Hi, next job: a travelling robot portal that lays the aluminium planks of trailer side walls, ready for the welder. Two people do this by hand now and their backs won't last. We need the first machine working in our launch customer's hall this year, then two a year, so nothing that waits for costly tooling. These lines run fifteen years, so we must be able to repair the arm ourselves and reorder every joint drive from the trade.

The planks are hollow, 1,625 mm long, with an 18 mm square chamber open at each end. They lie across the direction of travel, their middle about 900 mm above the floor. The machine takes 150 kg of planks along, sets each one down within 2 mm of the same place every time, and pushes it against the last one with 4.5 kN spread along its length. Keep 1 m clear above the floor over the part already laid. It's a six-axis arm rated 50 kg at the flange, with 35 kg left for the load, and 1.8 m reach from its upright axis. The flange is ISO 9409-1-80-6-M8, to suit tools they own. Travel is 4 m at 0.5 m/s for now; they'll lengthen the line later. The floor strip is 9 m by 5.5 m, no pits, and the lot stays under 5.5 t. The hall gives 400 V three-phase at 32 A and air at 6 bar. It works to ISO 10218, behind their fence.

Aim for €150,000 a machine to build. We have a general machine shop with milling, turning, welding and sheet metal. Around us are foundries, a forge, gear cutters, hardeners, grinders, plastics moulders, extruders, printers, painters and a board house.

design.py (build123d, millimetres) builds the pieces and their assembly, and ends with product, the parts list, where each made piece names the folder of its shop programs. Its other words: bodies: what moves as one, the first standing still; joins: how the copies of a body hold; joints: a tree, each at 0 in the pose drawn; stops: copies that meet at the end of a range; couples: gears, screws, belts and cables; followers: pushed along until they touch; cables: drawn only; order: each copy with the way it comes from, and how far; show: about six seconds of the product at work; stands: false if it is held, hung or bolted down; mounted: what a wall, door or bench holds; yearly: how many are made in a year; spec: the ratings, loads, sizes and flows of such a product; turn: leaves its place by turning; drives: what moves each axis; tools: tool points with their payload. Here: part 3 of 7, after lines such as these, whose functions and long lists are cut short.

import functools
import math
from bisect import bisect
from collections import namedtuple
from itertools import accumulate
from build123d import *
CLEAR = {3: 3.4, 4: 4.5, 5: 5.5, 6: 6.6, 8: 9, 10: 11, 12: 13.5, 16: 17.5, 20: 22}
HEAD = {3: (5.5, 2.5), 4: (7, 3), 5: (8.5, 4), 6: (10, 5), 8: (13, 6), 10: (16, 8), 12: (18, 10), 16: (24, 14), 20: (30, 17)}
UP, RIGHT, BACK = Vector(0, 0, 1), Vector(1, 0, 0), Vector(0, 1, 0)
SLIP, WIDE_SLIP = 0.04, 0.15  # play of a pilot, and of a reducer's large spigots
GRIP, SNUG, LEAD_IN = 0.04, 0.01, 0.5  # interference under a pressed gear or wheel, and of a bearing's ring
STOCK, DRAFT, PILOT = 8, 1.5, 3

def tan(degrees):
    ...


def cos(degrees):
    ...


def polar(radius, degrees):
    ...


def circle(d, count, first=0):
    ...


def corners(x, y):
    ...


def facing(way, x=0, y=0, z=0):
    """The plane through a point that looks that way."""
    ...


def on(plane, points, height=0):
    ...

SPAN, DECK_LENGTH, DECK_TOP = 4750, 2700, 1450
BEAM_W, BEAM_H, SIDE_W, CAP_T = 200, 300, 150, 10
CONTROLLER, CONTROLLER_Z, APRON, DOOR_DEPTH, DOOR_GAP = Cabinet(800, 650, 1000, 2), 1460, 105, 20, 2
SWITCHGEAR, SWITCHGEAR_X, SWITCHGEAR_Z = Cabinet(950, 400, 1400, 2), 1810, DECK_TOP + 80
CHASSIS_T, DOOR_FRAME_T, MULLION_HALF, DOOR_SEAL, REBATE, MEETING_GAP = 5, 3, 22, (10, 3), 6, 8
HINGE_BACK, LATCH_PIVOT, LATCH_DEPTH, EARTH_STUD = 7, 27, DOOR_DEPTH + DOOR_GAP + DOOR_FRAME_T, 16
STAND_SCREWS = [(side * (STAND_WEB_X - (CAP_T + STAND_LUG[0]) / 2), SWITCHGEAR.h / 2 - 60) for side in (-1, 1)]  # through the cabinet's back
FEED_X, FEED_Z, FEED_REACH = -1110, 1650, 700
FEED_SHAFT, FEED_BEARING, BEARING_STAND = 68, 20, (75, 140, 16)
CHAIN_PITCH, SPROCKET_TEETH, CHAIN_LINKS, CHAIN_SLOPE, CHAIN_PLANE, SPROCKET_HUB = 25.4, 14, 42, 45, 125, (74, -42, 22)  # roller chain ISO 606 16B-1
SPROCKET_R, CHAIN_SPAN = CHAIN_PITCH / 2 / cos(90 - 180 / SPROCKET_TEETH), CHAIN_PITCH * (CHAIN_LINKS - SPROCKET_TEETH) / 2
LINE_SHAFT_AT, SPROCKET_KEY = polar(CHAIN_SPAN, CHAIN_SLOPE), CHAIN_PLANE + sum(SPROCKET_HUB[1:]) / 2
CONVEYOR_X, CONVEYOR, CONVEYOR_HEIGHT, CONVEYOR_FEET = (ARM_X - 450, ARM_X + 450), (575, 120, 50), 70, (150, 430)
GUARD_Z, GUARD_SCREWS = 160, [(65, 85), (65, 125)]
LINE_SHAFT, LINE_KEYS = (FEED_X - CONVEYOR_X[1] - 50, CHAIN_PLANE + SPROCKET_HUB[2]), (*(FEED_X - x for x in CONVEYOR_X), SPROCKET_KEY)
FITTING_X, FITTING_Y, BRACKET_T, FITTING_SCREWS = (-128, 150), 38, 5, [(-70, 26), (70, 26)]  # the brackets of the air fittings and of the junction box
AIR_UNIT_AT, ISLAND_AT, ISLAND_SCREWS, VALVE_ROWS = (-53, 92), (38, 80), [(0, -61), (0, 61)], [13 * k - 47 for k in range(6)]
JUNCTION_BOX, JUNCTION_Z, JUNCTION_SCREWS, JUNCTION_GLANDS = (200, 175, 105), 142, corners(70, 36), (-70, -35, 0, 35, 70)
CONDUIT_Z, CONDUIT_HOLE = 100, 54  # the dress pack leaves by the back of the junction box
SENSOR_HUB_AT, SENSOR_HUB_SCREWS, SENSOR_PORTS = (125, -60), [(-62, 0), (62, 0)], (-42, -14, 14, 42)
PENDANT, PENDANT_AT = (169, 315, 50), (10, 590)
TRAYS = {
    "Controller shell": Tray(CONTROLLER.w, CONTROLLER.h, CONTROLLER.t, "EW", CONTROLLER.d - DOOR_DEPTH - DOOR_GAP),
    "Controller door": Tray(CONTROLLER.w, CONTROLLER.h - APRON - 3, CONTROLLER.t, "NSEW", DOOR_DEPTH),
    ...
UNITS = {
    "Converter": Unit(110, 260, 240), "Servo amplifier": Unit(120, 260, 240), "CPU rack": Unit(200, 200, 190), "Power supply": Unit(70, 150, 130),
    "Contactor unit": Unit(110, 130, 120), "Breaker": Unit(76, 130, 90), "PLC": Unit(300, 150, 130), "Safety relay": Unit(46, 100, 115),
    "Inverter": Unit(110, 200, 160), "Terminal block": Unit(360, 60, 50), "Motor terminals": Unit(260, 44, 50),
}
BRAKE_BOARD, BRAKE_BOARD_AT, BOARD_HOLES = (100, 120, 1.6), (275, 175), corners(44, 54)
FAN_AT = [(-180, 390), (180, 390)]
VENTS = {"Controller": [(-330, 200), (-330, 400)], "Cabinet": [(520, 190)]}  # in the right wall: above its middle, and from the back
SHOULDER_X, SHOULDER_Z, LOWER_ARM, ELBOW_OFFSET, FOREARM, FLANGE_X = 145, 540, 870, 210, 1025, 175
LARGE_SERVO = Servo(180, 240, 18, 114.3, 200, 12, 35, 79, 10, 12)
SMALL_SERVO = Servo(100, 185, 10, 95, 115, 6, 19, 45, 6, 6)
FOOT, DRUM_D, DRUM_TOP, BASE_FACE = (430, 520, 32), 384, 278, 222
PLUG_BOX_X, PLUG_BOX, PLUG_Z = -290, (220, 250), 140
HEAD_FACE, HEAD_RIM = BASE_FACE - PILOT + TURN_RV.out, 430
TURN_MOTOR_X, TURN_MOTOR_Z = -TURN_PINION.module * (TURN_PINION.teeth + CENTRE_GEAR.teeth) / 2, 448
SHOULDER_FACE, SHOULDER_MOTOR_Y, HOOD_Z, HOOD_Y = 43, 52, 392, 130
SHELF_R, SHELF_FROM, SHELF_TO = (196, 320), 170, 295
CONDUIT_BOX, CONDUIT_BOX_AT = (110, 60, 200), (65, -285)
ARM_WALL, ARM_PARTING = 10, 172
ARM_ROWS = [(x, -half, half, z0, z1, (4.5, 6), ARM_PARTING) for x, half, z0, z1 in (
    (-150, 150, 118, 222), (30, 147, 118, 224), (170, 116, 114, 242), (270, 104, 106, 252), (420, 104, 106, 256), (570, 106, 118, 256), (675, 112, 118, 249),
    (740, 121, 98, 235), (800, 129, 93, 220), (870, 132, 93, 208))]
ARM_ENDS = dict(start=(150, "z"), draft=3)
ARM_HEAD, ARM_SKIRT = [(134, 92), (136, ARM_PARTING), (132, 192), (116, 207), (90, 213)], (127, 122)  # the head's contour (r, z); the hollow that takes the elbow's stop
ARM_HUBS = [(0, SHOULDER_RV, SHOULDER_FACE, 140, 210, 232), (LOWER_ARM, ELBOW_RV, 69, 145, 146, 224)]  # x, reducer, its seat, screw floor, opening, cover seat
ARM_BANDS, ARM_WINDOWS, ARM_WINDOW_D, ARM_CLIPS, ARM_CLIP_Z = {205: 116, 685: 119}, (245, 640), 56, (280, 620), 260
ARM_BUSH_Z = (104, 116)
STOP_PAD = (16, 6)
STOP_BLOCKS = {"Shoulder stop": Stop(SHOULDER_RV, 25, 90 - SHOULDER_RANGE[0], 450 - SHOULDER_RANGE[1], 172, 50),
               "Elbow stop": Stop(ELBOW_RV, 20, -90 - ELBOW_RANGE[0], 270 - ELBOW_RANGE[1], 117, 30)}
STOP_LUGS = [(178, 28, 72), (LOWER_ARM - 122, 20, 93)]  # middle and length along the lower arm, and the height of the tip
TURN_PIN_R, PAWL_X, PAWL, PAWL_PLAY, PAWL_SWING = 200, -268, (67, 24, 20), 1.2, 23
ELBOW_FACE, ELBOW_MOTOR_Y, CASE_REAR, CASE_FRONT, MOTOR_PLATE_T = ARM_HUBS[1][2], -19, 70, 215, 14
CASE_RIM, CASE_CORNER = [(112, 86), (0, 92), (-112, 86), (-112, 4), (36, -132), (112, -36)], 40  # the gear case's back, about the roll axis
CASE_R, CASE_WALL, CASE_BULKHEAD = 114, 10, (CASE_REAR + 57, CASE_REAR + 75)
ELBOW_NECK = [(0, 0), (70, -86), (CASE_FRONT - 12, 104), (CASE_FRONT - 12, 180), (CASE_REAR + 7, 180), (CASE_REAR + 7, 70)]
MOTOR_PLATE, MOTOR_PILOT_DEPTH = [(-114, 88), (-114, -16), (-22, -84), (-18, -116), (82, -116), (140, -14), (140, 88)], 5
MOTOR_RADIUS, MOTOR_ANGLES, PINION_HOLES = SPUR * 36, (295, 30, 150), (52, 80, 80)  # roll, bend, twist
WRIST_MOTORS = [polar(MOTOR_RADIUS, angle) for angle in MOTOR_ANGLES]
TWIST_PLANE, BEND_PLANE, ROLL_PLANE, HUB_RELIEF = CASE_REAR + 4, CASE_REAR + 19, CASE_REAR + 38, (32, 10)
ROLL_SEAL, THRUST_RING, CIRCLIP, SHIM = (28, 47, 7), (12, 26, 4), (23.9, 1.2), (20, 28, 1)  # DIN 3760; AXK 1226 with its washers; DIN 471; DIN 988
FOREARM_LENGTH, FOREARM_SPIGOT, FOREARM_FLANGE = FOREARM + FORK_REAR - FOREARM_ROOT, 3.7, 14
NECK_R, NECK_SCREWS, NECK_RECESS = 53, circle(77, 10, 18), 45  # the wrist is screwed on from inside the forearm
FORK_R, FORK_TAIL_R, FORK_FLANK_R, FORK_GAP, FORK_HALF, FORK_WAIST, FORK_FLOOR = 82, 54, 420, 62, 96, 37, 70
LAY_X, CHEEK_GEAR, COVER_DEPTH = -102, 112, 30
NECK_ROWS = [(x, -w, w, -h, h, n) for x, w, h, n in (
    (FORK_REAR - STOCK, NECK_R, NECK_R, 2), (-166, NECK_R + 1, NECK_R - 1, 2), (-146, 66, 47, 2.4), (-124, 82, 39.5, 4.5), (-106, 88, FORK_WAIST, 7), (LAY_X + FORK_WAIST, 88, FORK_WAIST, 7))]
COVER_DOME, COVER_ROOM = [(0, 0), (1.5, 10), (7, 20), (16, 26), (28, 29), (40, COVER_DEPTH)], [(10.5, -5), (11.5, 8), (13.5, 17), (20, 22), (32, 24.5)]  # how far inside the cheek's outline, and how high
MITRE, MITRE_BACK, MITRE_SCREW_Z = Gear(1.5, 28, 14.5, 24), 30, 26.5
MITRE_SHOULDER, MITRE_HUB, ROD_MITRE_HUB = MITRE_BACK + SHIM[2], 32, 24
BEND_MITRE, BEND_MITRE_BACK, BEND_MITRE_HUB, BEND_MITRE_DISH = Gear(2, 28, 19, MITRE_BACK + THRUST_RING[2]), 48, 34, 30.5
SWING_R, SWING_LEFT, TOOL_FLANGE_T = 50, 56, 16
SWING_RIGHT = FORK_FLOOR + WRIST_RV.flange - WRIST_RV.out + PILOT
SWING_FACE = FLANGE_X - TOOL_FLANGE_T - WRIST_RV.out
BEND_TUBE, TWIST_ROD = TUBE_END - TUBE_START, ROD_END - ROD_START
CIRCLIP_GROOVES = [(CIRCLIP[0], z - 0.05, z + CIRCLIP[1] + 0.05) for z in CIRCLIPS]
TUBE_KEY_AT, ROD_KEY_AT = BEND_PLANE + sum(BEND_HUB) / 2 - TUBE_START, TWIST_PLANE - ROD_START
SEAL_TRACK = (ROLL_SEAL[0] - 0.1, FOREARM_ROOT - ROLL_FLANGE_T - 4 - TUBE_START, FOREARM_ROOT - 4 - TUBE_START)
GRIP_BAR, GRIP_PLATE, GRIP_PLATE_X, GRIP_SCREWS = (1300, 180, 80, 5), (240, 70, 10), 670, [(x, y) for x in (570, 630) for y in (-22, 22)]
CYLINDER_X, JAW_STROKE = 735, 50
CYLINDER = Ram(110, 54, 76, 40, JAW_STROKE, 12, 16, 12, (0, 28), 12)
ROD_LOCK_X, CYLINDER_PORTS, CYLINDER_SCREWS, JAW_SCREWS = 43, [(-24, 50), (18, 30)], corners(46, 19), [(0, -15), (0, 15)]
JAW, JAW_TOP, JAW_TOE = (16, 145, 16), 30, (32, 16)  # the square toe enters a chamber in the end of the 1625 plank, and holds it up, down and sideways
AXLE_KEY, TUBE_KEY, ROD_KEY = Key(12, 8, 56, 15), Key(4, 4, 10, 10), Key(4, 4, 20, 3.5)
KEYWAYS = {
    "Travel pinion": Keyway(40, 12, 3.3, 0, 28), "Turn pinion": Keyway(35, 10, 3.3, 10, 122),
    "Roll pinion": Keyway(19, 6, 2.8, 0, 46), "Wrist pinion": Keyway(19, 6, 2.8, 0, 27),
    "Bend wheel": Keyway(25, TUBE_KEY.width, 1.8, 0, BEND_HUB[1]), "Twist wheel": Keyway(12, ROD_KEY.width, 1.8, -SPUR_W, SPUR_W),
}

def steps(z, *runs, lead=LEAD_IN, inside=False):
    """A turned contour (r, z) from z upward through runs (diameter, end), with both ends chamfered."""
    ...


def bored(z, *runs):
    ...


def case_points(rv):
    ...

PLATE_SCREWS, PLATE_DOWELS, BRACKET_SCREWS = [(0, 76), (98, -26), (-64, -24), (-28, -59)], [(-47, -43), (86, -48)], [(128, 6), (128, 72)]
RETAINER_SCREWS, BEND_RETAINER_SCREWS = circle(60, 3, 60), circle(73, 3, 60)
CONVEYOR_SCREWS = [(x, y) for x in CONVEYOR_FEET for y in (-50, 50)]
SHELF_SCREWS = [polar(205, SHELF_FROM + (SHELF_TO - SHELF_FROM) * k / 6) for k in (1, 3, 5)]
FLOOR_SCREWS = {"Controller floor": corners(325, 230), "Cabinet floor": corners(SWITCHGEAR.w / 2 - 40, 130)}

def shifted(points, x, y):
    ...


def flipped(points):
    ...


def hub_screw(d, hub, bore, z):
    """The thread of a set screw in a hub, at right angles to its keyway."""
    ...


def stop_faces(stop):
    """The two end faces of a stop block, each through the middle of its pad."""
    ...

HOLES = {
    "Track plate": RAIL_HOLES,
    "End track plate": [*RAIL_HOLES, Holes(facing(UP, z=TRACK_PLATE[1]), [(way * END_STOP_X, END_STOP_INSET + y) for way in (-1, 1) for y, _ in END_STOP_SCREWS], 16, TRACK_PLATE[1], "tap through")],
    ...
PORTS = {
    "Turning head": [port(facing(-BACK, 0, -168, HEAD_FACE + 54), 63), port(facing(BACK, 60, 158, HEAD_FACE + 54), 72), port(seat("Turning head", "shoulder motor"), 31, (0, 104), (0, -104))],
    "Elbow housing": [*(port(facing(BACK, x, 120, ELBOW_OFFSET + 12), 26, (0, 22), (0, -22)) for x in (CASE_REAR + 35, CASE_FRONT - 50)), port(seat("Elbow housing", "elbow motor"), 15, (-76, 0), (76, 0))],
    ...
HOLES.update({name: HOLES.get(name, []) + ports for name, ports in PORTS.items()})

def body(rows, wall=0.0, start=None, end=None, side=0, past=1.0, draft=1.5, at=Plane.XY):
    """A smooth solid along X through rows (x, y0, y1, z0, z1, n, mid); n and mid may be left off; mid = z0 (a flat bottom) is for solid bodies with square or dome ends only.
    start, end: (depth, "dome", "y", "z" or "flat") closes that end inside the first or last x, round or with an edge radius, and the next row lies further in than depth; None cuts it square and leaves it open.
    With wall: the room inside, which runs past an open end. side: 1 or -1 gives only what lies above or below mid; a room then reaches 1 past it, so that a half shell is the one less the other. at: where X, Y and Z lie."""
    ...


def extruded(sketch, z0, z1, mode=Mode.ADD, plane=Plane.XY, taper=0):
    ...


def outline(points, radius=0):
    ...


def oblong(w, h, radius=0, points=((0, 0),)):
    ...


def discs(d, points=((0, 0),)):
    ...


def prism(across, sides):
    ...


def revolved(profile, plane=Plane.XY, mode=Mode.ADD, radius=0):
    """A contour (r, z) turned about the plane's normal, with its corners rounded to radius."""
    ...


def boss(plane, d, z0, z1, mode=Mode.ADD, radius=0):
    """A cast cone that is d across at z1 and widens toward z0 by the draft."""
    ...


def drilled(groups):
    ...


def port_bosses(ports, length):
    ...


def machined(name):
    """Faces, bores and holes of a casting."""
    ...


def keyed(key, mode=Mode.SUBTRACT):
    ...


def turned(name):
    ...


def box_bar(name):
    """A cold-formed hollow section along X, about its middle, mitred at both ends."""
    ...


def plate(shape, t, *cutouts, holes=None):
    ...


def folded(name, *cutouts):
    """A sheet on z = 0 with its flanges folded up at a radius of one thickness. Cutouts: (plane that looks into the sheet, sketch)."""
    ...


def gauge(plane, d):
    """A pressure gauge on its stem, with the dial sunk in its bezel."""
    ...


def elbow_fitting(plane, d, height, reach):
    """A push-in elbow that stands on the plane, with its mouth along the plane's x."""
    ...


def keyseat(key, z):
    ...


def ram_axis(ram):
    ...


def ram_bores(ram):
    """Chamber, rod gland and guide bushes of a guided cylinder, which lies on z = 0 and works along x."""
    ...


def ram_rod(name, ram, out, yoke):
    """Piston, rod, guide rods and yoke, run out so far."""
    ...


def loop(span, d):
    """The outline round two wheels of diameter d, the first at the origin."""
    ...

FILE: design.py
def make_line_shaft():
    start, end = LINE_SHAFT
    with BuildPart() as piece:
        revolved([(0, start), *steps(start, (40, end)), (0, end)])
        for z in LINE_KEYS:
            keyseat(AXLE_KEY, z)
    return piece.part


def make_conveyor_frame():
    """Along x from the drive pulley, with y downward."""
    span, d, w = CONVEYOR
    with BuildPart() as piece:
        extruded(loop(span, d - 10), -w / 2 - 13, w / 2 + 13)
        for way in (-1, 1):
            extruded(oblong(40, 12, 0, [(x, way * (w / 2 + 7)) for x in CONVEYOR_FEET]), 0, CONVEYOR_HEIGHT, plane=facing(BACK))
        extruded(oblong(40, 124, 4, [(x, 0) for x in CONVEYOR_FEET]), CONVEYOR_HEIGHT - 7, CONVEYOR_HEIGHT, plane=facing(BACK))
        extruded(discs(CLEAR[8], CONVEYOR_SCREWS), CONVEYOR_HEIGHT - 7, CONVEYOR_HEIGHT, Mode.SUBTRACT, facing(BACK))
        extruded(oblong(d, d), -w / 2 - 0.05, w / 2 + 0.05, Mode.SUBTRACT)
        extruded(discs(60.1), -w, w, Mode.SUBTRACT)
    return piece.part


def make_conveyor_belt():
    span, d, w = CONVEYOR
    with BuildPart() as piece:
        extruded(loop(span, d), -w / 2, w / 2)
        extruded(loop(span, d - 10), -w / 2, w / 2, Mode.SUBTRACT)
    return piece.part


def make_conveyor_pulley():
    _, d, w = CONVEYOR
    with BuildPart() as piece:
        revolved(steps(-38, (60, -w / 2), (d - 10.1, w / 2), (60, 56)) + bored(-38, (40, 56))[::-1])
        keyed(KEYWAYS["Travel pinion"]._replace(start=-38, end=56))
        drilled(BOUGHT_HOLES["Conveyor pulley"])
    return piece.part


GUARD_PLACE = Rot(0, 0, CHAIN_SLOPE) * Pos(CHAIN_SPAN / 2, 0, GUARD_Z + TRAYS["Chain guard"].t) * Rot(0, 180, 0)


def make_chain_guard():
    return folded("Chain guard", (Plane.XY, discs(CLEAR[6], [tuple((GUARD_PLACE.inverse() * Pos(x, y)).position)[:2] for x, y in GUARD_SCREWS])))


def make_guard_lug():
    (x, y), foot = GUARD_SCREWS[0], FEED_Z - DECK_TOP
    return plate(oblong(36, foot - y + 15, 0, [(x, (foot + y - 15) / 2)]), CAP_T, holes="Guard lug")


def make_bearing_stand():
    """Open at the top, so that the line shaft is lowered in with its bearing."""
    (reach, h, t), root = BEARING_STAND, LINE_SHAFT_AT[0] - BEAM_W / 2
    return plate(oblong(root + reach, h, 0, [((reach - root) / 2, 0)]), t, oblong(46, h, 22, [(0, 23 - h / 2)]), holes="Bearing stand")


def make_flange_bearing():  # one solid with its inner ring, whose set screws are left out
    with BuildPart() as piece:
        extruded(oblong(130, 130, 14), 0, 14)
        revolved([(0, 14), (52, 14), (48, 38.5), (26, 38.5), (26, 54.2), (0, 54.2)])
        extruded(discs(40 + SLIP), 0, 54.2, Mode.SUBTRACT)
        extruded(discs(14, HOLES["Bearing stand"][0].points), 0, 14, Mode.SUBTRACT)
    return piece.part


def upright_bracket(name, *cutouts):
    foot = facing(BACK, y=-TRAYS[name].h / 2)
    return folded(name, (foot, discs(CLEAR[6], flipped(FITTING_SCREWS))), *((Plane(foot.origin), cutout) for cutout in cutouts))


def make_fitting_bracket():
    return upright_bracket("Fitting bracket", discs(CLEAR[6], shifted(JUNCTION_SCREWS, 0, JUNCTION_Z)), discs(CONDUIT_HOLE, [(0, CONDUIT_Z)]))


def make_valve_bracket():
    return upright_bracket("Valve bracket")


def make_valve_island():
    """Hangs on a wall at z = 0, with y upward: six valves with their coils and elbows, under a regulator with its gauge."""
    with BuildPart() as piece:
        extruded(oblong(70, 136, 6), 0, 4)
        extruded(oblong(80, 110, 4), 4, 34)
        extruded(oblong(48, 12, 2, [(12, y) for y in VALVE_ROWS]), 34, 62)
        extruded(oblong(26, 10, 3, [(-26, y) for y in VALVE_ROWS]), 34, 76)
        extruded(discs(6, [(0, y) for y in VALVE_ROWS]), 62, 65)
        for y in VALVE_ROWS:
            elbow_fitting(facing(UP, 24, y, 62), 10, 10, 18)
        extruded(oblong(56, 26, 4, [(0, 41)]), 34, 66)
        gauge(facing(UP, -4, 41, 66), 28)
        revolved([(0, 0), (7, 0), (7, 6), (12, 6), (11, 28), (0, 28)], facing(RIGHT, 28, 41, 50))
        extruded(discs(16, [(-24, 19), (24, 19)]), 55, 68, plane=Plane.XZ)
        extruded(discs(CLEAR[6], ISLAND_SCREWS), 0, 4, Mode.SUBTRACT)
    return piece.part


def make_junction_box():
    """Hangs on a wall at z = 0, with y upward: a screwed lid with two lamps, a selector and a key, and a row of glands below."""
    w, h, d = JUNCTION_BOX
    with BuildPart() as piece:
        extruded(oblong(w, h, 12), 0, d)
        fillet(piece.faces().sort_by(Axis.Z)[-1].edges(), 5)
        extruded(oblong(w, h), d - 24, d - 22, Mode.SUBTRACT)
        extruded(oblong(w - 4, h - 4, 10), d - 24, d - 22)
        for x, y in corners(w / 2 - 15, h / 2 - 15):
            revolved([(4.5, -4), (6.5, -4), (6.5, 0), (4.5, 0)], facing(UP, x, y, d), Mode.SUBTRACT)
            extruded(oblong(10, 1.5, 0, [(x, y)]), d - 2, d, Mode.SUBTRACT)
        extruded(oblong(40, 90, 4, [(-58, 0)]), d - 2, d, Mode.SUBTRACT)
        for x, y in ((5, 40), (62, 40), (62, -38)):
            revolved([(0, 0), (15, 0), (15, 5), (11, 5), (11, 9), (7, 12), (0, 12)], facing(UP, x, y, d))
        extruded(oblong(40, 56, 4, [(2, -22)]), d, d + 4)
        extruded(oblong(10, 36, 3, [(2, -22)]), d + 4, d + 20)
        for x in JUNCTION_GLANDS:
            under = facing(-BACK, x, -h / 2, d / 2)
            extruded(prism(24, 6), 0, 14, plane=under)
            revolved([(0, 14), (11, 14), (10, 20), (7, 24), (0, 24)], under)
        revolved([(0, 0), (12, 0), (12, 14), (7, 24), (0, 24)], facing(RIGHT, w / 2, 55, d / 2))
        extruded(discs(56, [(-45, d / 2 - 12)]), -h / 2 - 16, -h / 2, plane=Plane.XZ)
        drilled(BOUGHT_HOLES["Junction box"])
    return piece.part


def make_sensor_hub():
    with BuildPart() as piece:
        extruded(oblong(140, 32, 8), 0, 26)
        for x in SENSOR_PORTS:
            revolved([(0, 26), (8, 26), (8, 40), (7, 40), (7, 56), (4, 66), (0, 66)], facing(UP, x))
        drilled(BOUGHT_HOLES["Sensor hub"])
    return piece.part


# Cabinets

SWITCH_AT, LATCH_AT, SOCKET_AT = (-275, 360), (-327, -12), (314, -70)  # on the controller's door, from its middle
DOOR_MIDDLE = CONTROLLER.h - TRAYS["Controller door"].h / 2
PEGS = [(PENDANT_AT[0] + x, PENDANT_AT[1] - DOOR_MIDDLE + PENDANT[1] / 2 + 18) for x in (-30, 30)]
CABINET_LATCH_AT, FILTER_AT, FILTER, FILTER_HOLE = (-195, 0), (215, 190), (150, 180), (126, 156)
GLANDS = [(x, -440) for x in (-250, -90, 70, 230, -10, -330, 150)]
CABINET_GLANDS = [(x, 70) for x in (-300, -180, -60, 120, 300, 30)]
SIDE_CONTROLS, REAR_STOP_AT = [(-540, 150), (-420, 200)], (-330, -385)  # isolator and stop button in the cabinet's right wall; stop button in the controller's back


def seen_from_inside(points):
    return [(-x, y) for x, y in points]


def vents(title):
    return [(facing(-RIGHT, TRAYS[f"{title} shell"].w / 2, y, z), oblong(*FILTER_HOLE[::-1], 2)) for y, z in VENTS[title]]


def make_controller_shell():
    return folded("Controller shell", (Plane.XY, oblong(*FILTER_HOLE, 2, FAN_AT)), (Plane.XY, discs(40, GLANDS)), (Plane.XY, discs(30, [REAR_STOP_AT])), *vents("Controller"))


def make_controller_door():
    return folded("Controller door", (Plane.XY, discs(30, seen_from_inside([SWITCH_AT, SOCKET_AT]))), (Plane.XY, discs(CLEAR[5], seen_from_inside(PEGS))),
                  (Plane.XY, oblong(25, 130, 2, seen_from_inside([LATCH_AT]))))


def make_controller_frame():
    w, h, t = CONTROLLER.w, CONTROLLER.h, CONTROLLER.t
    return plate(oblong(w - 2 * t, h - 6), DOOR_FRAME_T, oblong(2 * (MULLION_HALF - LATCH_AT[0]), h - APRON - 60, 10, [(0, APRON / 2)]))


def make_cabinet_frame():
    w, h, t = SWITCHGEAR.w, SWITCHGEAR.h, SWITCHGEAR.t
    opening = w / 2 - 35 - MULLION_HALF
    return plate(oblong(w - 2 * t, h - 6), DOOR_FRAME_T, oblong(opening, h - 70, 10, [(side * (MULLION_HALF + opening / 2), 0) for side in (-1, 1)]))


def make_mullion():
    return box_bar("Mullion")


def make_rebate_strip():
    """One on the edge of each of the two doors: the right one holds the left one shut."""
    return plate(oblong(REBATE, REBATE), SWITCHGEAR.h - 20)


def make_door_seal(door):
    """Drawn at its free thickness; the door's edge squeezes it by a third."""
    (w, h, *_), (width, t) = TRAYS[door], DOOR_SEAL
    return plate(oblong(w, h), t, oblong(w - 2 * width, h - 2 * width))


def make_earth_stud():
    with BuildPart() as piece:
        revolved([(0, 0), (13, 0), (13, 3), (6, 3), (6, 7), (3, 7), (3, EARTH_STUD), (0, EARTH_STUD)])
        extruded(prism(10, 6), 7, 12)
    return piece.part


def make_controller_apron():
    return folded("Controller apron")


def make_controller_chassis():
    return folded("Controller chassis")


def lid_outline(box):
    """Roof or floor, let in between the walls."""
    x, y = box.w / 2 - box.t, (box.d - DOOR_DEPTH - DOOR_GAP - box.t) / 2
    return outline([(-x, -y), (x, -y), (x, y - box.t), (x - box.t, y), (box.t - x, y), (-x, y - box.t)])


def make_controller_roof():
    return plate(lid_outline(CONTROLLER), CONTROLLER.t)


def make_controller_floor():
    return plate(lid_outline(CONTROLLER), 3, discs(10, FLOOR_SCREWS["Controller floor"]))


def make_cabinet_shell():
    side = facing(RIGHT, -SWITCHGEAR.w / 2, FILTER_AT[0] - SWITCHGEAR.h / 2, FILTER_AT[1])
    controls = [(facing(-RIGHT, SWITCHGEAR.w / 2, *spot), discs(30)) for spot in SIDE_CONTROLS]
    return folded("Cabinet shell", (side, oblong(*FILTER_HOLE[::-1], 2)), (Plane.XY, discs(10, STAND_SCREWS)), *controls, *vents("Cabinet"))


def make_cabinet_left_door():
    return folded("Cabinet left door")


def make_cabinet_right_door():
    return folded("Cabinet right door", (Plane.XY, oblong(25, 130, 2, seen_from_inside([CABINET_LATCH_AT]))))


def make_cabinet_chassis():
    return folded("Cabinet chassis")


def make_cabinet_roof():
    return plate(lid_outline(SWITCHGEAR), SWITCHGEAR.t)


def make_cabinet_floor():
    return plate(lid_outline(SWITCHGEAR), SWITCHGEAR.t, discs(10, FLOOR_SCREWS["Cabinet floor"]), discs(40, CABINET_GLANDS))


def make_hinge_pin(side=1):
    with BuildPart() as piece:
        extruded(discs(11), -40, 0)
        extruded(oblong(6, 16, 0, [(-3 * side, 8)]), -40, 0)
        extruded(discs(6.9), 0, 22)
    return piece.part


def make_hinge_barrel(side=1):
    with BuildPart() as piece:
        extruded(discs(11), 0, 40)
        extruded(outline([(0, 0), (-4 * side, 0), (-6 * side, -HINGE_BACK), (-6 * side, -22), (0, -22)]), 0, 40)
        extruded(discs(7), 0, 24, Mode.SUBTRACT)
    return piece.part


def clipped(w, h, depth, t=2):
    """The body of a fitting that snaps into a cutout w x h of a panel t thick, whose face is z = 0."""
    extruded(oblong(w - 0.2, h - 0.2, 2), -depth, 0)
    for way in (-1, 1):
        extruded(outline([(way * (w / 2 - 1), -t), (way * (w / 2 + 0.5), -t), (way * (w / 2 - 1), -t - 6)]), -h / 8, h / 8, plane=Plane.XZ)


def make_door_handle():
    with BuildPart() as piece:
        extruded(oblong(34, 165, 6), 0, 8)
        extruded(discs(22, [(0, 58)]), 8, 15)
        clipped(25, 130, 14)
        extruded(discs(12.1, [(0, LATCH_PIVOT)]), -14, 8, Mode.SUBTRACT)
    return piece.part


def make_handle_lever():
    with BuildPart() as piece:
        extruded(oblong(20, 110, 5, [(0, -45)]), 15.5, 23)
        revolved([(0, -LATCH_DEPTH), (9, -LATCH_DEPTH), (9, -14.05), (6, -14.05), (6, 8.05), (9, 8.05), (9, 16), (0, 16)])
        extruded(oblong(8, 8), -LATCH_DEPTH - 3, -LATCH_DEPTH)
        drilled(BOUGHT_HOLES["Handle lever"])
    return piece.part


def make_latch_cam():
    with BuildPart() as piece:
        extruded(oblong(46, 22, 6, [(-12, 0)]), 0, 6)
        extruded(outline([(-5, 0), (5, 0), (21, 6), (-21, 6)]), -40, 20, Mode.INTERSECT, Plane.YZ)  # ramps draw the door onto its seal
        extruded(oblong(8.1, 8.1), 0, 3.5, Mode.SUBTRACT)
        extruded(discs(CLEAR[5]), 0, 6, Mode.SUBTRACT)
    return piece.part


def make_filter(depth):
    with BuildPart() as piece:
        extruded(oblong(*FILTER, 6), 0, 8)
        extruded(oblong(FILTER[0] - 24, 7, 0, [(0, 14 * k) for k in range(-5, 6)]), 3, 8, Mode.SUBTRACT)
        clipped(*FILTER_HOLE, depth)
    return piece.part


def make_main_switch():
    with BuildPart() as piece:
        extruded(oblong(74, 74, 6), 0, 6)
        extruded(discs(62), 6, 22)
        extruded(oblong(16, 66, 5), 22, 44, plane=Plane.XY.rotated((0, 0, 40)))
        extruded(discs(30), -16, 0)
    return piece.part


def make_emergency_stop():
    with BuildPart() as piece:
        revolved([(0, -16), (15, -16), (15, 0), (20, 0), (20, 12), (12, 12), (12, 22), (22, 24), (22, 32), (14, 38), (0, 40)])
    return piece.part


def make_pendant_socket():
    with BuildPart() as piece:
        extruded(oblong(40, 40, 4), 0, 42)
        extruded(discs(28, [(0, 24)]), 20, 90, plane=Plane.XZ)
        extruded(discs(30), -16, 0)
    return piece.part


def make_panel_nut():
    return plate(prism(38, 6), 6, discs(30))


def make_grommet():  # its membrane, which closes round the cables, is left out
    with BuildPart() as piece:
        revolved([(15, -3), (23, -3), (23, 0), (20, 0), (20, 2), (22, 2), (19, 6), (15, 6)])
    return piece.part


def make_unit(name):
    """A bought module for a mounting plate: two ears, cooling slots and a row of terminals."""
    w, h, d = UNITS[name]
    with BuildPart() as piece:
        extruded(oblong(w, h, 3), 0, d)
        extruded(oblong(24, h + 32, 3), 0, 4)
        extruded(discs(CLEAR[5], [(0, -h / 2 - 8), (0, h / 2 + 8)]), 0, 4, Mode.SUBTRACT)
        extruded(oblong(w - 20, 3, 0, [(0, h / 2 - 8 - 6 * k) for k in range(3)]), d - 3, d, Mode.SUBTRACT)
        extruded(oblong(w - 16, 14, 0, [(0, 14 - h / 2)]), d, d + 10)
    return piece.part


def make_brake_board():
    return plate(oblong(*BRAKE_BOARD[:2]), BRAKE_BOARD[2], discs(3.2, BOARD_HOLES))


def make_board_spacer():
    with BuildPart() as piece:
        extruded(prism(5.5, 6), 0, 12)
        extruded(discs(3), -5, 0)
        extruded(discs(3), 4, 12, Mode.SUBTRACT)
    return piece.part


def make_peg_plate():
    return plate(oblong(96, 30, 6, [(PENDANT_AT[0], PEGS[0][1] + 5)]), 4, discs(CLEAR[5], PEGS))


def make_pendant_peg():
    return turned("Pendant peg")


def make_pendant():
    w, h, d = PENDANT
    half = [(w / 2 - 16, -h / 2), (w / 2 - 16, -20), (w / 2, 10), (w / 2, h / 2)]
    with BuildPart() as piece:
        extruded(outline(half + [(-x, y) for x, y in half[::-1]], 18), 0, d)
        fillet(piece.faces().sort_by(Axis.Z)[-1].edges(), 7)
        extruded(oblong(110, 60, 12, [(0, h / 2 + 4)]), 14, 26)
        extruded(oblong(86, 24, 6, [(0, h / 2 + 12)]), 14, 26, Mode.SUBTRACT)
        extruded(oblong(120, 92, 2, [(0, 66)]), d - 3, d, Mode.SUBTRACT)
        extruded(oblong(13, 11, 0, [(17 * i, -140 + 15 * j) for i in range(-3, 4) for j in range(4)]), d, d + 2)
        extruded(oblong(15, 14, 0, [(x, -72 + 18 * j) for x in (-50, -32, 0, 32, 50) for j in range(3)]), d, d + 2)
        extruded(oblong(13, 11, 0, [(17 * i - 8, -12 + 14 * j) for i in (-1, 0, 1) for j in range(2)]), d, d + 2)
        extruded(discs(32, [(46, -4)]), d, d + 3)
        extruded(discs(20, [(-52, -4)]), d, d + 3)
        extruded(discs(14, [(x, 133) for x in (-54, -18, 12)]), d, d + 6)
    return piece.part


def make_pendant_screen():
    return plate(oblong(120, 92, 2), 2)


def make_stop_button():
    with BuildPart() as piece:
        revolved([(0, 0), (11, 0), (11, 8), (16, 10), (16, 17), (10, 21), (0, 21)])
    return piece.part


def make_pendant_strap():
    with BuildPart() as piece:
        extruded(outline([(0, -52), (0, 52), (-26, 40), (-26, -40)]), 8, 42)
        extruded(outline([(1, -48), (1, 48), (-22, 37), (-22, -37)]), 8, 42, Mode.SUBTRACT)
    return piece.part


# Arm castings: each is an outer body with stock on its seats, less a cored room

def cored(name, outer, room):
    with BuildPart() as piece:
        add(outer)
        add(room, mode=Mode.SUBTRACT)
        machined(name)
    return piece.part


@functools.cache
def base_body():
    with BuildPart() as outer:
        extruded(oblong(*FOOT[:2], 30), -STOCK, FOOT[2], taper=2)
        top = DRUM_D / 2 - DRUM_TOP * tan(DRAFT)
        revolved([(0, 0), (DRUM_D / 2 + 12, 0), (DRUM_D / 2 + 10, FOOT[2] + 1), (DRUM_D / 2, FOOT[2] + 14), (top + 2, DRUM_TOP), (0, DRUM_TOP)], radius=3)
        length = (PLUG_Z + STOCK) * tan(1) - PLUG_BOX_X
        extruded(oblong(length, PLUG_BOX[0], 12, [(-length / 2, 0)]), -STOCK, PLUG_BOX[1], taper=1)
        revolved([(0, BASE_FACE + STOCK), (120, BASE_FACE + STOCK), (124, BASE_FACE - 6), (174, BASE_FACE - 6), (177, DRUM_TOP + 10), (0, DRUM_TOP + 10)], mode=Mode.SUBTRACT, radius=3)
    return outer.part


def base_room():
    with BuildPart() as room:
        revolved([(0, -40), (168, -40), (172, -STOCK), (166, BASE_FACE - 22), (112, BASE_FACE - 22), (108, BASE_FACE - 31), (45, BASE_FACE - 31), (43, BASE_FACE + 30), (0, BASE_FACE + 30)], radius=3)
        extruded(oblong(160, 150, 20, [(0, PLUG_Z - 20)]), PLUG_BOX_X - 40, -120, plane=Plane.YZ)
    return room.part


def make_arm_base():
    return cored("Arm base", base_body(), base_room())


@functools.cache
def head_body():
    shoulder = facing(BACK, SHOULDER_X, 0, SHOULDER_Z)
    flat = TURN_MOTOR_X + LARGE_SERVO.frame / 2 - 2
    with BuildPart() as outer:
        extrude(Plane.XZ * outline([(-260, HEAD_FACE), (0, HEAD_FACE), (0, TURN_MOTOR_Z - 28), (flat, TURN_MOTOR_Z - 2), (flat, 480), (-260, 480)]), 125, both=True, taper=DRAFT)
        boss(facing(UP, TURN_MOTOR_X), 226, HEAD_FACE + 20, TURN_MOTOR_Z + STOCK, Mode.INTERSECT)
        revolved([(0, HEAD_FACE + 40), (56, HEAD_FACE + 40), (48, HOOD_Z + 34), (0, HOOD_Z + 40)], radius=10)
        revolved([(0, HEAD_FACE - STOCK), (HEAD_RIM / 2, HEAD_FACE - STOCK), (HEAD_RIM / 2, HEAD_FACE + 20), (180, HEAD_FACE + 34), (150, HEAD_FACE + 66), (100, HEAD_FACE + 80), (0, HEAD_FACE + 84)], radius=4)
        revolved([(0, -SHOULDER_FACE - STOCK), (166, -SHOULDER_FACE - STOCK), (168, 0), (166, 24), (140, 42), (122, 44), (119, SHOULDER_MOTOR_Y + STOCK), (0, SHOULDER_MOTOR_Y + STOCK)], shoulder, radius=4)
        web = outline([(-40, HEAD_FACE + 10), (205, HEAD_FACE + 10), (290, SHOULDER_Z - 80), (20, SHOULDER_Z - 80)], 12)
        extrude(Plane.XZ * web, 34, both=True, taper=4)
        boss(facing(BACK, z=HOOD_Z), 80, 0, HOOD_Y, radius=5)
        port_bosses(PORTS["Turning head"][:2], 50)
    return outer.part

def head_room():
    with BuildPart() as room:
        revolved([(0, HEAD_FACE), (108, HEAD_FACE), (108, HEAD_FACE + 66), (38, HEAD_FACE + 68), (36, HOOD_Z + 22), (0, HOOD_Z + 24)], radius=3)
        revolved([(0, HEAD_FACE + 36), (40, HEAD_FACE + 36), (44, HEAD_FACE + 52), (80, HEAD_FACE + 62), (78, TURN_MOTOR_Z - 24), (0, TURN_MOTOR_Z - 24)], facing(UP, TURN_MOTOR_X), radius=4)
        extruded(discs(58), -10, HOOD_Y + 30, plane=facing(BACK, z=HOOD_Z), taper=1)
        extruded(discs(224), -10, SHOULDER_MOTOR_Y - 30, plane=facing(BACK, SHOULDER_X, 0, SHOULDER_Z))
    return room.part


def make_turning_head():
    return cored("Turning head", head_body(), head_room())


def arm_head(contour):
    """A drum about the elbow, with a rounded shoulder above the parting."""
    with BuildSketch(Plane.XZ.shift_origin((LOWER_ARM, 0, 0))) as sketch:
        with BuildLine():
            Spline(*contour[1:], tangents=((-tan(DRAFT), 1), (-1, 0.1)))
            Polyline(contour[-1], (0, contour[-1][1]), (0, contour[0][1]), *contour[:2])
        make_face()
    revolve(sketch.sketch, Axis((LOWER_ARM, 0, 0), UP))


@functools.cache
def lower_arm_body():
    elbow, (skirt, floor) = facing(UP, LOWER_ARM), ARM_SKIRT
    with BuildPart() as outer:
        add(body(ARM_ROWS, **ARM_ENDS))
        arm_head(ARM_HEAD)
        revolved([(0, 80), (skirt + 0.5, 80), (skirt - 0.5, floor), (0, floor)], elbow, Mode.SUBTRACT, 3)
        for x, rv, face, _, opening, top in ARM_HUBS:
            boss(facing(UP, x), rv.hub + 24, ARM_PARTING - 10, face + rv.out - PILOT - STOCK)
            boss(facing(UP, x), opening + 36, ARM_PARTING + 10, top + STOCK)
        for x in ARM_CLIPS:
            boss(facing(UP, x), 84, ARM_PARTING + 30, ARM_CLIP_Z + STOCK)
        for (x, length, top), stop in zip(STOP_LUGS, STOP_BLOCKS.values()):
            extruded(oblong(length + 1, stop.lug + 2, 4, [(x, 0)]), -132, -top, plane=facing(-UP), taper=1.2)
        for x, half in ARM_BANDS.items():
            extrude(Plane.XY.offset(ARM_PARTING) * oblong(40, 2 * half, 8, [(x, 0)]), 46, both=True, taper=4)
    return outer.part


def lower_arm_room():
    with BuildPart() as room:
        add(body(ARM_ROWS, ARM_WALL, **ARM_ENDS))
        arm_head([(r - ARM_WALL, z - ARM_WALL * (z - ARM_PARTING) / (ARM_HEAD[-1][1] - ARM_PARTING)) for r, z in ARM_HEAD])
        extruded(discs(2 * (ARM_SKIRT[0] + ARM_WALL), [(LOWER_ARM, 0)]), 0, ARM_SKIRT[1] + ARM_WALL, Mode.SUBTRACT)
        for x, rv, _, floor, opening, top in ARM_HUBS:
            boss(facing(UP, x), opening + 38, top + 20, top - 26, Mode.SUBTRACT)
            extruded(discs(opening, [(x, 0)]), ARM_PARTING, top + 40, taper=1)
            boss(facing(UP, x), opening - 10, 100, floor + 3, Mode.SUBTRACT)
            boss(facing(UP, x), 70, ARM_PARTING, 80)
        for x, z in zip(ARM_WINDOWS, ARM_BUSH_Z):
            boss(facing(UP, x), ARM_WINDOW_D, ARM_PARTING, z - 27)
    return room.part


def make_lower_arm():
    return cored("Lower arm", lower_arm_body(), lower_arm_room())


def case_skin(wall, start, end):
    """The gear case, or the room inside its wall: shaped round the three pinions at the back, and round at the front."""
    with BuildSketch() as back:
        add(outline(CASE_RIM, CASE_CORNER))
        if wall:
            offset(amount=-wall)
    front = outline(circle(2 * (CASE_R - wall) / cos(30), 6, 30), CASE_R - wall - 4)
    places = (start, CASE_REAR + 30, CASE_FRONT - 38, end)
    loft([facing(RIGHT, x, 0, ELBOW_OFFSET) * shape for x, shape in zip(places, (back.sketch, back.sketch, front, front))], ruled=True)


@functools.cache
def elbow_body():
    with BuildPart() as outer:
        case_skin(0, CASE_REAR, CASE_FRONT + STOCK)
        revolved([(0, -ELBOW_FACE - STOCK), (112, -ELBOW_FACE - STOCK), (113.5, ELBOW_MOTOR_Y - 12), (92, ELBOW_MOTOR_Y + 3), (0, ELBOW_MOTOR_Y + 3)], facing(BACK), radius=4)
        loft([Plane.XZ.offset(y) * outline(shifted(ELBOW_NECK[:4], -lean, lean) + shifted(ELBOW_NECK[4:], lean, 0), 10) for y, lean in ((4 - ELBOW_MOTOR_Y, 0), (ELBOW_FACE - 5, 1))])
        port_bosses(PORTS["Elbow housing"][:2], 20)
    return outer.part


def elbow_room():
    axis = facing(RIGHT, z=ELBOW_OFFSET)
    with BuildPart() as room:
        case_skin(CASE_WALL, CASE_REAR - 36, CASE_FRONT - 32)
        extruded(discs(18, PLATE_SCREWS + PLATE_DOWELS), CASE_REAR - 36, CASE_BULKHEAD[0], Mode.SUBTRACT, axis)
        extruded(discs(300), *CASE_BULKHEAD, Mode.SUBTRACT, axis)
        revolved([(0, CASE_REAR), (30, CASE_REAR), (30, CASE_FRONT - 45), (86, CASE_FRONT - 45), (86, CASE_FRONT - 10), (0, CASE_FRONT - 10)], axis, radius=4)
    return room.part


def make_elbow_housing():
    return cored("Elbow housing", elbow_body(), elbow_room())


def forearm_root():
    """Spigot, flange and neck (r, z) at the roll flange."""
    spigot, rim, neck = (130 - SLIP) / 2, 88, 67
    return [(spigot, -FOREARM_SPIGOT), (spigot, 0), (rim, 0), (rim, FOREARM_FLANGE), (neck + 4, FOREARM_FLANGE), (neck, FOREARM_FLANGE + 8)]


def forearm_tip():
    """Face and spigot (r, z) at the wrist; the spigot holds the bend tube's bearing in."""
    end, spigot = FOREARM_LENGTH, (BEARINGS["6305"][1] - SLIP - SNUG) / 2
    return [(NECK_R, end), (spigot, end), (spigot, end + FOREARM_SPIGOT)]


def forearm_contour():
    return [(0, -FOREARM_SPIGOT), *forearm_root(), (66, 50), (55, 160), (NECK_R, 300), *forearm_tip(), (0, FOREARM_LENGTH + FOREARM_SPIGOT)]


def forearm_room():
    end, seat = FOREARM_LENGTH, FOREARM_LENGTH - FOREARM_FLANGE - 2
    with BuildPart() as room:
        revolved([(0, -60), (57, -50), (57, 50), (47, 160), (NECK_R - 7, 300), (NECK_R - 7, seat), (26, seat), (26, end + 50), (0, end + 56)])
    return room.part


def make_forearm():
    with BuildPart() as piece:
        revolved(forearm_contour())
        add(forearm_room(), mode=Mode.SUBTRACT)
        extruded(discs(2 * NECK_RECESS), FOREARM_LENGTH / 2, FOREARM_LENGTH - FOREARM_FLANGE, Mode.SUBTRACT)
        drilled(HOLES["Forearm"])
    return piece.part


def cheek_outline(less=0):
    """The side view of the wrist: an egg of four arcs."""
    to_nose, to_tail = FORK_FLANK_R - FORK_R, FORK_FLANK_R - FORK_TAIL_R
    x = (to_tail ** 2 - to_nose ** 2 - LAY_X ** 2) / (-2 * LAY_X)
    first, second = (math.degrees(math.acos(cosine)) for cosine in (-x / to_nose, (LAY_X - x) / to_tail))
    nose, tail = polar(FORK_R - less, first), shifted([polar(FORK_TAIL_R - less, second)], LAY_X, 0)[0]
    with BuildSketch() as sketch:
        with BuildLine():
            ThreePointArc(nose, (FORK_R - less, 0), *flipped([nose]))
            RadiusArc(*flipped([nose, tail]), FORK_FLANK_R - less)
            ThreePointArc(*flipped([tail]), (LAY_X - FORK_TAIL_R + less, 0), tail)
            RadiusArc(tail, nose, FORK_FLANK_R - less)
        make_face()
    return sketch.sketch


@functools.cache
def fork_body():
    with BuildPart() as outer:
        extruded(cheek_outline(), -FORK_HALF - STOCK, FORK_HALF + STOCK, plane=Plane.XZ)
        wide = FORK_GAP + 90 * tan(1.1)
        extruded(outline([(FORK_GAP, 0), (wide, 90), (-wide, 90), (-FORK_GAP, 0), (-wide, -90), (wide, -90)]), -250, 100, Mode.SUBTRACT, Plane.YZ)
        fillet([edge for edge in outer.edges() if abs(edge.center().Y) < wide and edge.geom_type != GeomType.LINE], 12)
        add(body(NECK_ROWS, end=(FORK_WAIST, "y")))
        port_bosses(PORTS["Wrist fork"], 12)
    return outer.part


def fork_room():
    """Round at the front, like the waist outside it."""
    with BuildPart() as room:
        extruded(discs(56, [(LAY_X, 0)]), -27, 27, plane=Plane.XZ)
    return room.part


def make_wrist_fork():
    return cored("Wrist fork", fork_body(), fork_room())


@functools.cache
def swing_body():
    with BuildPart() as outer:
        extruded(discs(2 * SWING_R), -SWING_RIGHT - STOCK, SWING_LEFT + STOCK, plane=facing(BACK))
        revolved([(0, 10), (36, 10), (38, 66), (56, 88), (67, 99), (67, SWING_FACE + STOCK), (0, SWING_FACE + STOCK)], facing(RIGHT), radius=3)
        port_bosses(PORTS["Swing housing"][:2], 25)
    return outer.part


def swing_room():
    with BuildPart() as room:
        extruded(discs(50), -18, 32, plane=facing(BACK))
        extruded(discs(47), 0, 36, plane=facing(RIGHT))
    return room.part


def make_swing_housing():
    return cored("Swing housing", swing_body(), swing_room())


# Arm: plates, covers, shafts and gears

PLUGS = [(x, -28) for x in (-56, 0, 56)]  # power for axes 1 to 3, power for axes 4 to 6, encoders
PLUG_CUTOUT, PLUG_SCREWS = (35, 82), corners(16, 51.5)  # heavy-duty connector, size 16 B


def make_plug_plate():
    return plate(oblong(204, 204, 8), 3, discs(CLEAR[6], corners(90, 90)), oblong(*PLUG_CUTOUT, 3, PLUGS), discs(CLEAR[4], [spot for plug in PLUGS for spot in shifted(PLUG_SCREWS, *plug)] + [(-34, 40), (34, 40)]))


def make_base_plug():
    with BuildPart() as piece:
        extruded(oblong(44, 116, 4), 0, 26)
        extruded(oblong(42, 94, 8), 26, 86)
        extruded(oblong(54, 16, 3), 16, 50)
        extruded(discs(36), 86, 108)
        extruded(oblong(PLUG_CUTOUT[0] - 1, PLUG_CUTOUT[1] - 2, 3), -12, 0)
        drilled(BOUGHT_HOLES["Base plug"])
    return piece.part


def make_encoder_battery():
    with BuildPart() as piece:
        extruded(oblong(80, 22, 3), 0, 20)
        drilled(BOUGHT_HOLES["Encoder battery"])
    return piece.part


def make_hose_shelf():
    with BuildSketch() as shape:
        with BuildLine():
            for r in SHELF_R:
                CenterArc((0, 0), r, SHELF_FROM, SHELF_TO - SHELF_FROM)
            for angle in (SHELF_FROM, SHELF_TO):
                Line(*(polar(r, angle) for r in SHELF_R))
        make_face()
        fillet(shape.vertices(), 8)
    return plate(shape.sketch, 4, discs(CLEAR[6], SHELF_SCREWS + shifted(BOUGHT_HOLES["Conduit box"][0].points, *CONDUIT_BOX_AT)))


def make_conduit_box():
    with BuildPart() as piece:
        extruded(oblong(*CONDUIT_BOX[:2], 12), 0, CONDUIT_BOX[2])
        fillet(piece.faces().sort_by(Axis.Z)[-1].edges(), 8)
        drilled(BOUGHT_HOLES["Conduit box"])
    return piece.part


def make_cable_tube():
    """Keeps the harness off the centre gear, and the grease out of the base."""
    return turned("Cable tube")


def make_tube_flange():
    return turned("Tube flange")


def make_shaft_seal(shaft, bore, width):
    lip, rim = shaft / 2 - 0.4, bore / 2 + 0.15
    with BuildPart() as piece:
        revolved([(rim, 0), (rim, width), (lip + 1.5, width), (lip, 2), (lip + 1, 0.5), (lip + 3, 0.5), (lip + 3, width - 2), (rim - 2, width - 2), (rim - 2, 0)])
    return piece.part


def make_sealing_cap(bore, width):
    rim = bore / 2 + 0.15
    with BuildPart() as piece:
        revolved([(0, 0), (rim - 0.6, 0), (rim, 1), (rim, width), (rim - 2, width), (rim - 2, 2), (0, 2)])
    return piece.part


def make_grease_nipple():
    with BuildPart() as piece:
        revolved([(0, -5.5), (4, -5.5), (4, 0), (2.4, 3), (2.4, 6), (3.25, 7), (3.25, 8), (2, 9.5), (0, 9.5)])
        extruded(prism(9, 6), 0, 3)
    return piece.part


def make_grease_plug():
    return make_set_screw(8, 8)


def stop_screws(stop):
    return [spot for spot in case_points(stop.rv) if all(face.to_local_coords(Vector(spot)).Z < -9 for face in stop_faces(stop))]


def stop_block(name):
    stop = STOP_BLOCKS[name]
    with BuildPart() as piece:
        add(ring(stop.rv.spigot + 1, 2 * stop.radius + STOP_PAD[0], stop.t))
        for face in stop_faces(stop):
            split(bisect_by=face, keep=Keep.BOTTOM)
        extruded(discs(CLEAR[stop.rv.case_screw], stop_screws(stop)), 0, stop.t, Mode.SUBTRACT)
        extruded(discs(HEAD[stop.rv.case_screw][0] + 4, [spot for spot in case_points(stop.rv) if spot not in stop_screws(stop)]), 0, stop.t, Mode.SUBTRACT)
        drilled(HOLES[name])
    return piece.part


def make_shoulder_stop():
    return stop_block("Shoulder stop")


def make_elbow_stop():
    return stop_block("Elbow stop")


def make_stop_pad():
    with BuildPart() as piece:
        extruded(discs(STOP_PAD[0]), 0, STOP_PAD[1])
        extruded(discs(5), -6, 0)
    return piece.part


def make_turn_stop_pawl():
    with BuildPart() as piece:
        extruded(loop(*PAWL[:2]), 0, PAWL[2])
        extruded(discs(40), 0, PAWL[2])
        drilled(HOLES["Turn stop pawl"])
    return piece.part


def make_pawl_pin():
    return turned("Pawl pin")


def make_harness_bush(d):
    with BuildPart() as piece:
        revolved([(21, 0), (d / 2, 0), (d / 2 + 0.6, 30), (21, 30)], radius=1.5)
    return piece.part


def arm_cover(opening):
    return plate(discs(opening + 34), 3, discs(CLEAR[5], circle(opening + 20, 4, 45)))


def make_shoulder_cover():
    return arm_cover(ARM_HUBS[0][4])


def make_elbow_cover():
    return arm_cover(ARM_HUBS[1][4])


def make_hose_clip():
    with BuildPart() as piece:
        extruded(oblong(30, 76, 4), 0, 6)
        extruded(oblong(44, 46, 10, [(0, 23)]), -15, 15, plane=Plane.YZ)
        extruded(discs(32, [(0, 24)]), -15, 15, Mode.SUBTRACT, Plane.YZ)
        extruded(discs(CLEAR[5], [(0, -30), (0, 30)]), 0, 6, Mode.SUBTRACT)
    return piece.part


HOSE_BOX_AT, HOSE_PORTS = (190, 40), (-27, -9, 9, 27)


def make_hose_bracket():
    return plate(outline([(118, -6), (150, -24), (232, -24), (232, 104), (150, 104), (118, 84)], 4), 5, discs(CLEAR[8], BRACKET_SCREWS), discs(CLEAR[6], shifted(BOUGHT_HOLES["Hose box"][0].points, *HOSE_BOX_AT)))


def make_hose_box():
    with BuildPart() as piece:
        extruded(oblong(84, 130, 6), 0, 120)
        extruded(discs(17, [(x, 22) for x in HOSE_PORTS]), -80, 80, plane=Plane.XZ)
        extruded(discs(40, [(-18, 88)]), -85, 0, plane=Plane.XZ)
        drilled(BOUGHT_HOLES["Hose box"])
    return piece.part


def make_motor_plate():
    with BuildPart() as piece:
        extruded(outline(MOTOR_PLATE, 12), 0, MOTOR_PLATE_T)
        extruded(discs(SMALL_SERVO.pilot, WRIST_MOTORS), 0, MOTOR_PILOT_DEPTH, Mode.SUBTRACT)
        for spot, d in zip(WRIST_MOTORS, PINION_HOLES):
            extruded(discs(d, [spot]), 0, MOTOR_PLATE_T, Mode.SUBTRACT)
        extruded(discs(HUB_RELIEF[0]), MOTOR_PLATE_T - HUB_RELIEF[1], MOTOR_PLATE_T, Mode.SUBTRACT)
        drilled(HOLES["Motor plate"])
    return piece.part


def cover_loft(rows):
    return Solid.make_loft([Pos(0, 0, z) * cheek_outline(less).wire() for less, z in rows])


def cover_room():
    with BuildPart() as room:
        add(cover_loft(COVER_ROOM))
        for place in on(Plane.XY, PORTS["Wrist cover"][0].points):
            boss(Plane(place), 18, COVER_DEPTH, COVER_DEPTH - 11, Mode.SUBTRACT)
    return room.part


def cover_body():
    with BuildPart() as outer:
        add(cover_loft(COVER_DOME))
        port_bosses(PORTS["Wrist cover"], 7)
    return outer.part


def make_wrist_cover():
    return cored("Wrist cover", cover_body(), cover_room())


def make_bearing_retainer():
    return plate(discs(70), 2, discs(41), discs(CLEAR[4], RETAINER_SCREWS))


def make_bend_retainer():
    return plate(discs(81), 2, discs(54), discs(CLEAR[4], BEND_RETAINER_SCREWS))


def make_turn_pinion():
    return turned("Turn pinion")


def make_roll_pinion():
    return turned("Roll pinion")


def make_wrist_pinion():
    return turned("Wrist pinion")


def make_roll_shaft():
    return turned("Roll shaft")


def make_bend_wheel():
    return turned("Bend wheel")


def make_twist_wheel():
    return turned("Twist wheel")


def make_lay_gear():
    return turned("Lay gear")


def make_wrist_wheel():
    return turned("Wrist wheel")


def make_lay_shaft():
    return turned("Lay shaft")


def make_bend_lay_shaft():
    return turned("Bend lay shaft")


def make_trunnion():
    return turned("Trunnion")


def make_roll_flange():
    return turned("Roll flange")


def make_tool_flange():
    return turned("Tool flange")


def make_bend_tube():
    with BuildPart() as piece:
        add(turned("Bend tube"))
        for d, start, end in (SEAL_TRACK, *CIRCLIP_GROOVES):
            revolved([(d / 2, start), (d, start), (d, end), (d / 2, end)], mode=Mode.SUBTRACT)
        keyseat(TUBE_KEY, TUBE_KEY_AT)
    return piece.part


def make_twist_rod():
    with BuildPart() as piece:
        revolved([(0, 0), *steps(0, (12, TWIST_ROD)), (0, TWIST_ROD)])
        keyseat(ROD_KEY, ROD_KEY_AT)
    return piece.part


def mitre_teeth(gear):
    """Straight bevel teeth of ratio 1, the apex of their cones at the origin. Gives the height of their heel."""
    flank = [(tan(41.4), 4.3), (1, 3.0), (tan(47.9), 1.2)]
    tooth, heel = [(slope, -half) for slope, half in flank] + flank[::-1], gear.module * (gear.teeth / 2 - 0.75)
    loft([Plane.XY.offset(z) * outline([polar(slope * z, half + 360 * k / gear.teeth) for k in range(gear.teeth) for slope, half in tooth]) for z in (gear.start, heel)], ruled=True)
    return heel


def make_mitre_gear(bore=20, hub=MITRE_HUB):
    with BuildPart() as piece:
        heel = mitre_teeth(MITRE)
        revolved([(0, heel), (17.4, heel), (18.5, MITRE.end - 2), (hub / 2, MITRE.end), (hub / 2, MITRE_BACK), (0, MITRE_BACK)])
        extruded(discs(bore), 0, MITRE_BACK, Mode.SUBTRACT)
        drilled(hub_screw(4, hub, bore, MITRE_SCREW_Z))
    return piece.part


def make_bend_mitre_gear():
    """Dished, so that the small pair runs inside it."""
    hub, floor, recess = BEND_MITRE_HUB / 2, BEND_MITRE.end, THRUST_RING[1] / 2 + 1.5
    rim = BEND_MITRE_DISH / cos(45)
    with BuildPart() as piece:
        heel = mitre_teeth(BEND_MITRE)
        revolved([(0, heel), (23.2, heel), (24.7, heel + 3), (22, floor + 2), (hub, floor + 3), (hub, BEND_MITRE_BACK), (0, BEND_MITRE_BACK)])
        revolved([(0, 0), (rim, 0), (rim - heel + 1, heel - 1), (recess, heel + 0.5), (recess, floor), (10, floor), (10, BEND_MITRE_BACK), (0, BEND_MITRE_BACK)], mode=Mode.SUBTRACT)
        drilled(BOUGHT_HOLES["Bend mitre gear"])
    return piece.part


# Gripper

def make_gripper_bar():
    length, w, h, wall = GRIP_BAR
    with BuildPart() as piece:
        extruded(oblong(length, w), 0, h)
        extruded(oblong(length, w - 2 * wall), wall, h, Mode.SUBTRACT)
        drilled(HOLES["Gripper bar"])
    return piece.part


def make_gripper_plate():
    return plate(oblong(*GRIP_PLATE[:2], 8), GRIP_PLATE[2], holes="Gripper plate")


def make_jaw():
    """A finger that hangs from the yoke at x = 0, with its toe turned inward."""
    (w, h, t), (reach, toe) = JAW, JAW_TOE
    low = JAW_TOP - h
    return plate(outline([(0, JAW_TOP), (0, low + toe), (8 - reach, low + toe), (-reach, low + toe - 4), (-reach, low + 4), (8 - reach, low), (w - 4, low), (w, -JAW_TOP), (w, JAW_TOP)], 2), t, holes="Jaw")


def make_cylinder_body():
    """A waisted barrel between two end blocks; the front one holds the rod lock."""
    length, w, h = CYLINDER[:3]
    with BuildPart() as piece:
        extruded(oblong(w - 6, h - 4, 16), -length / 2, length / 2, plane=ram_axis(CYLINDER))
        for start, end in ((-length / 2, 18 - length / 2), (length / 2 - 24, length / 2)):
            extruded(oblong(w, h, 4), start, end, plane=ram_axis(CYLINDER))
        for x, z in CYLINDER_PORTS:
            elbow_fitting(Plane((x, w / 2 - 3, z), x_dir=-RIGHT, z_dir=BACK), 16, 14, 18)
        elbow_fitting(Plane((ROD_LOCK_X, -w / 2, h / 2), x_dir=-RIGHT, z_dir=-BACK), 11, 10, 14)
        extruded(oblong(22, 7, 2, [(-22, 0), (16, 0)]), h - 2, h + 3)
        ram_bores(CYLINDER)
        drilled(BOUGHT_HOLES["Cylinder body"])
    return piece.part


def make_cylinder_rod():
    return ram_rod("Cylinder rod", CYLINDER, JAW_STROKE, (24, CYLINDER.h - 2))


# Bought drives, bearings and fasteners

def stations(servo):
    """Where stator and brake end, behind the flange."""
    return -round(0.62 * servo.length), -round(0.82 * servo.length)


def make_servo_stator(servo):
    end = stations(servo)[0]
    with BuildPart() as piece:
        extruded(oblong(servo.frame, servo.frame), -servo.flange, 0)
        extruded(discs(servo.circle + 2 * servo.screw + 2), -servo.flange, 0, Mode.INTERSECT)
        extruded(discs(servo.pilot - SLIP), 0, 4)
        extruded(prism(servo.frame - 6, 8), end, -servo.flange)
        for k in range(3):
            extruded(prism(servo.frame - 2, 8), end * (1 - k / 4), end * (0.8 - k / 4))
        extruded(discs(0.26 * servo.frame, [(0, 0.75 * end)]), 0, servo.frame / 2 + 22, plane=Plane.YZ)
        extruded(discs(CLEAR[servo.screw], circle(servo.circle, 4, 45)), -servo.flange, 0, Mode.SUBTRACT)
        extruded(discs(servo.shaft + 6.4), end, 4, Mode.SUBTRACT)
        extruded(discs(0.6 * servo.frame + 1), end + 6, -servo.flange - 4, Mode.SUBTRACT)
    return piece.part
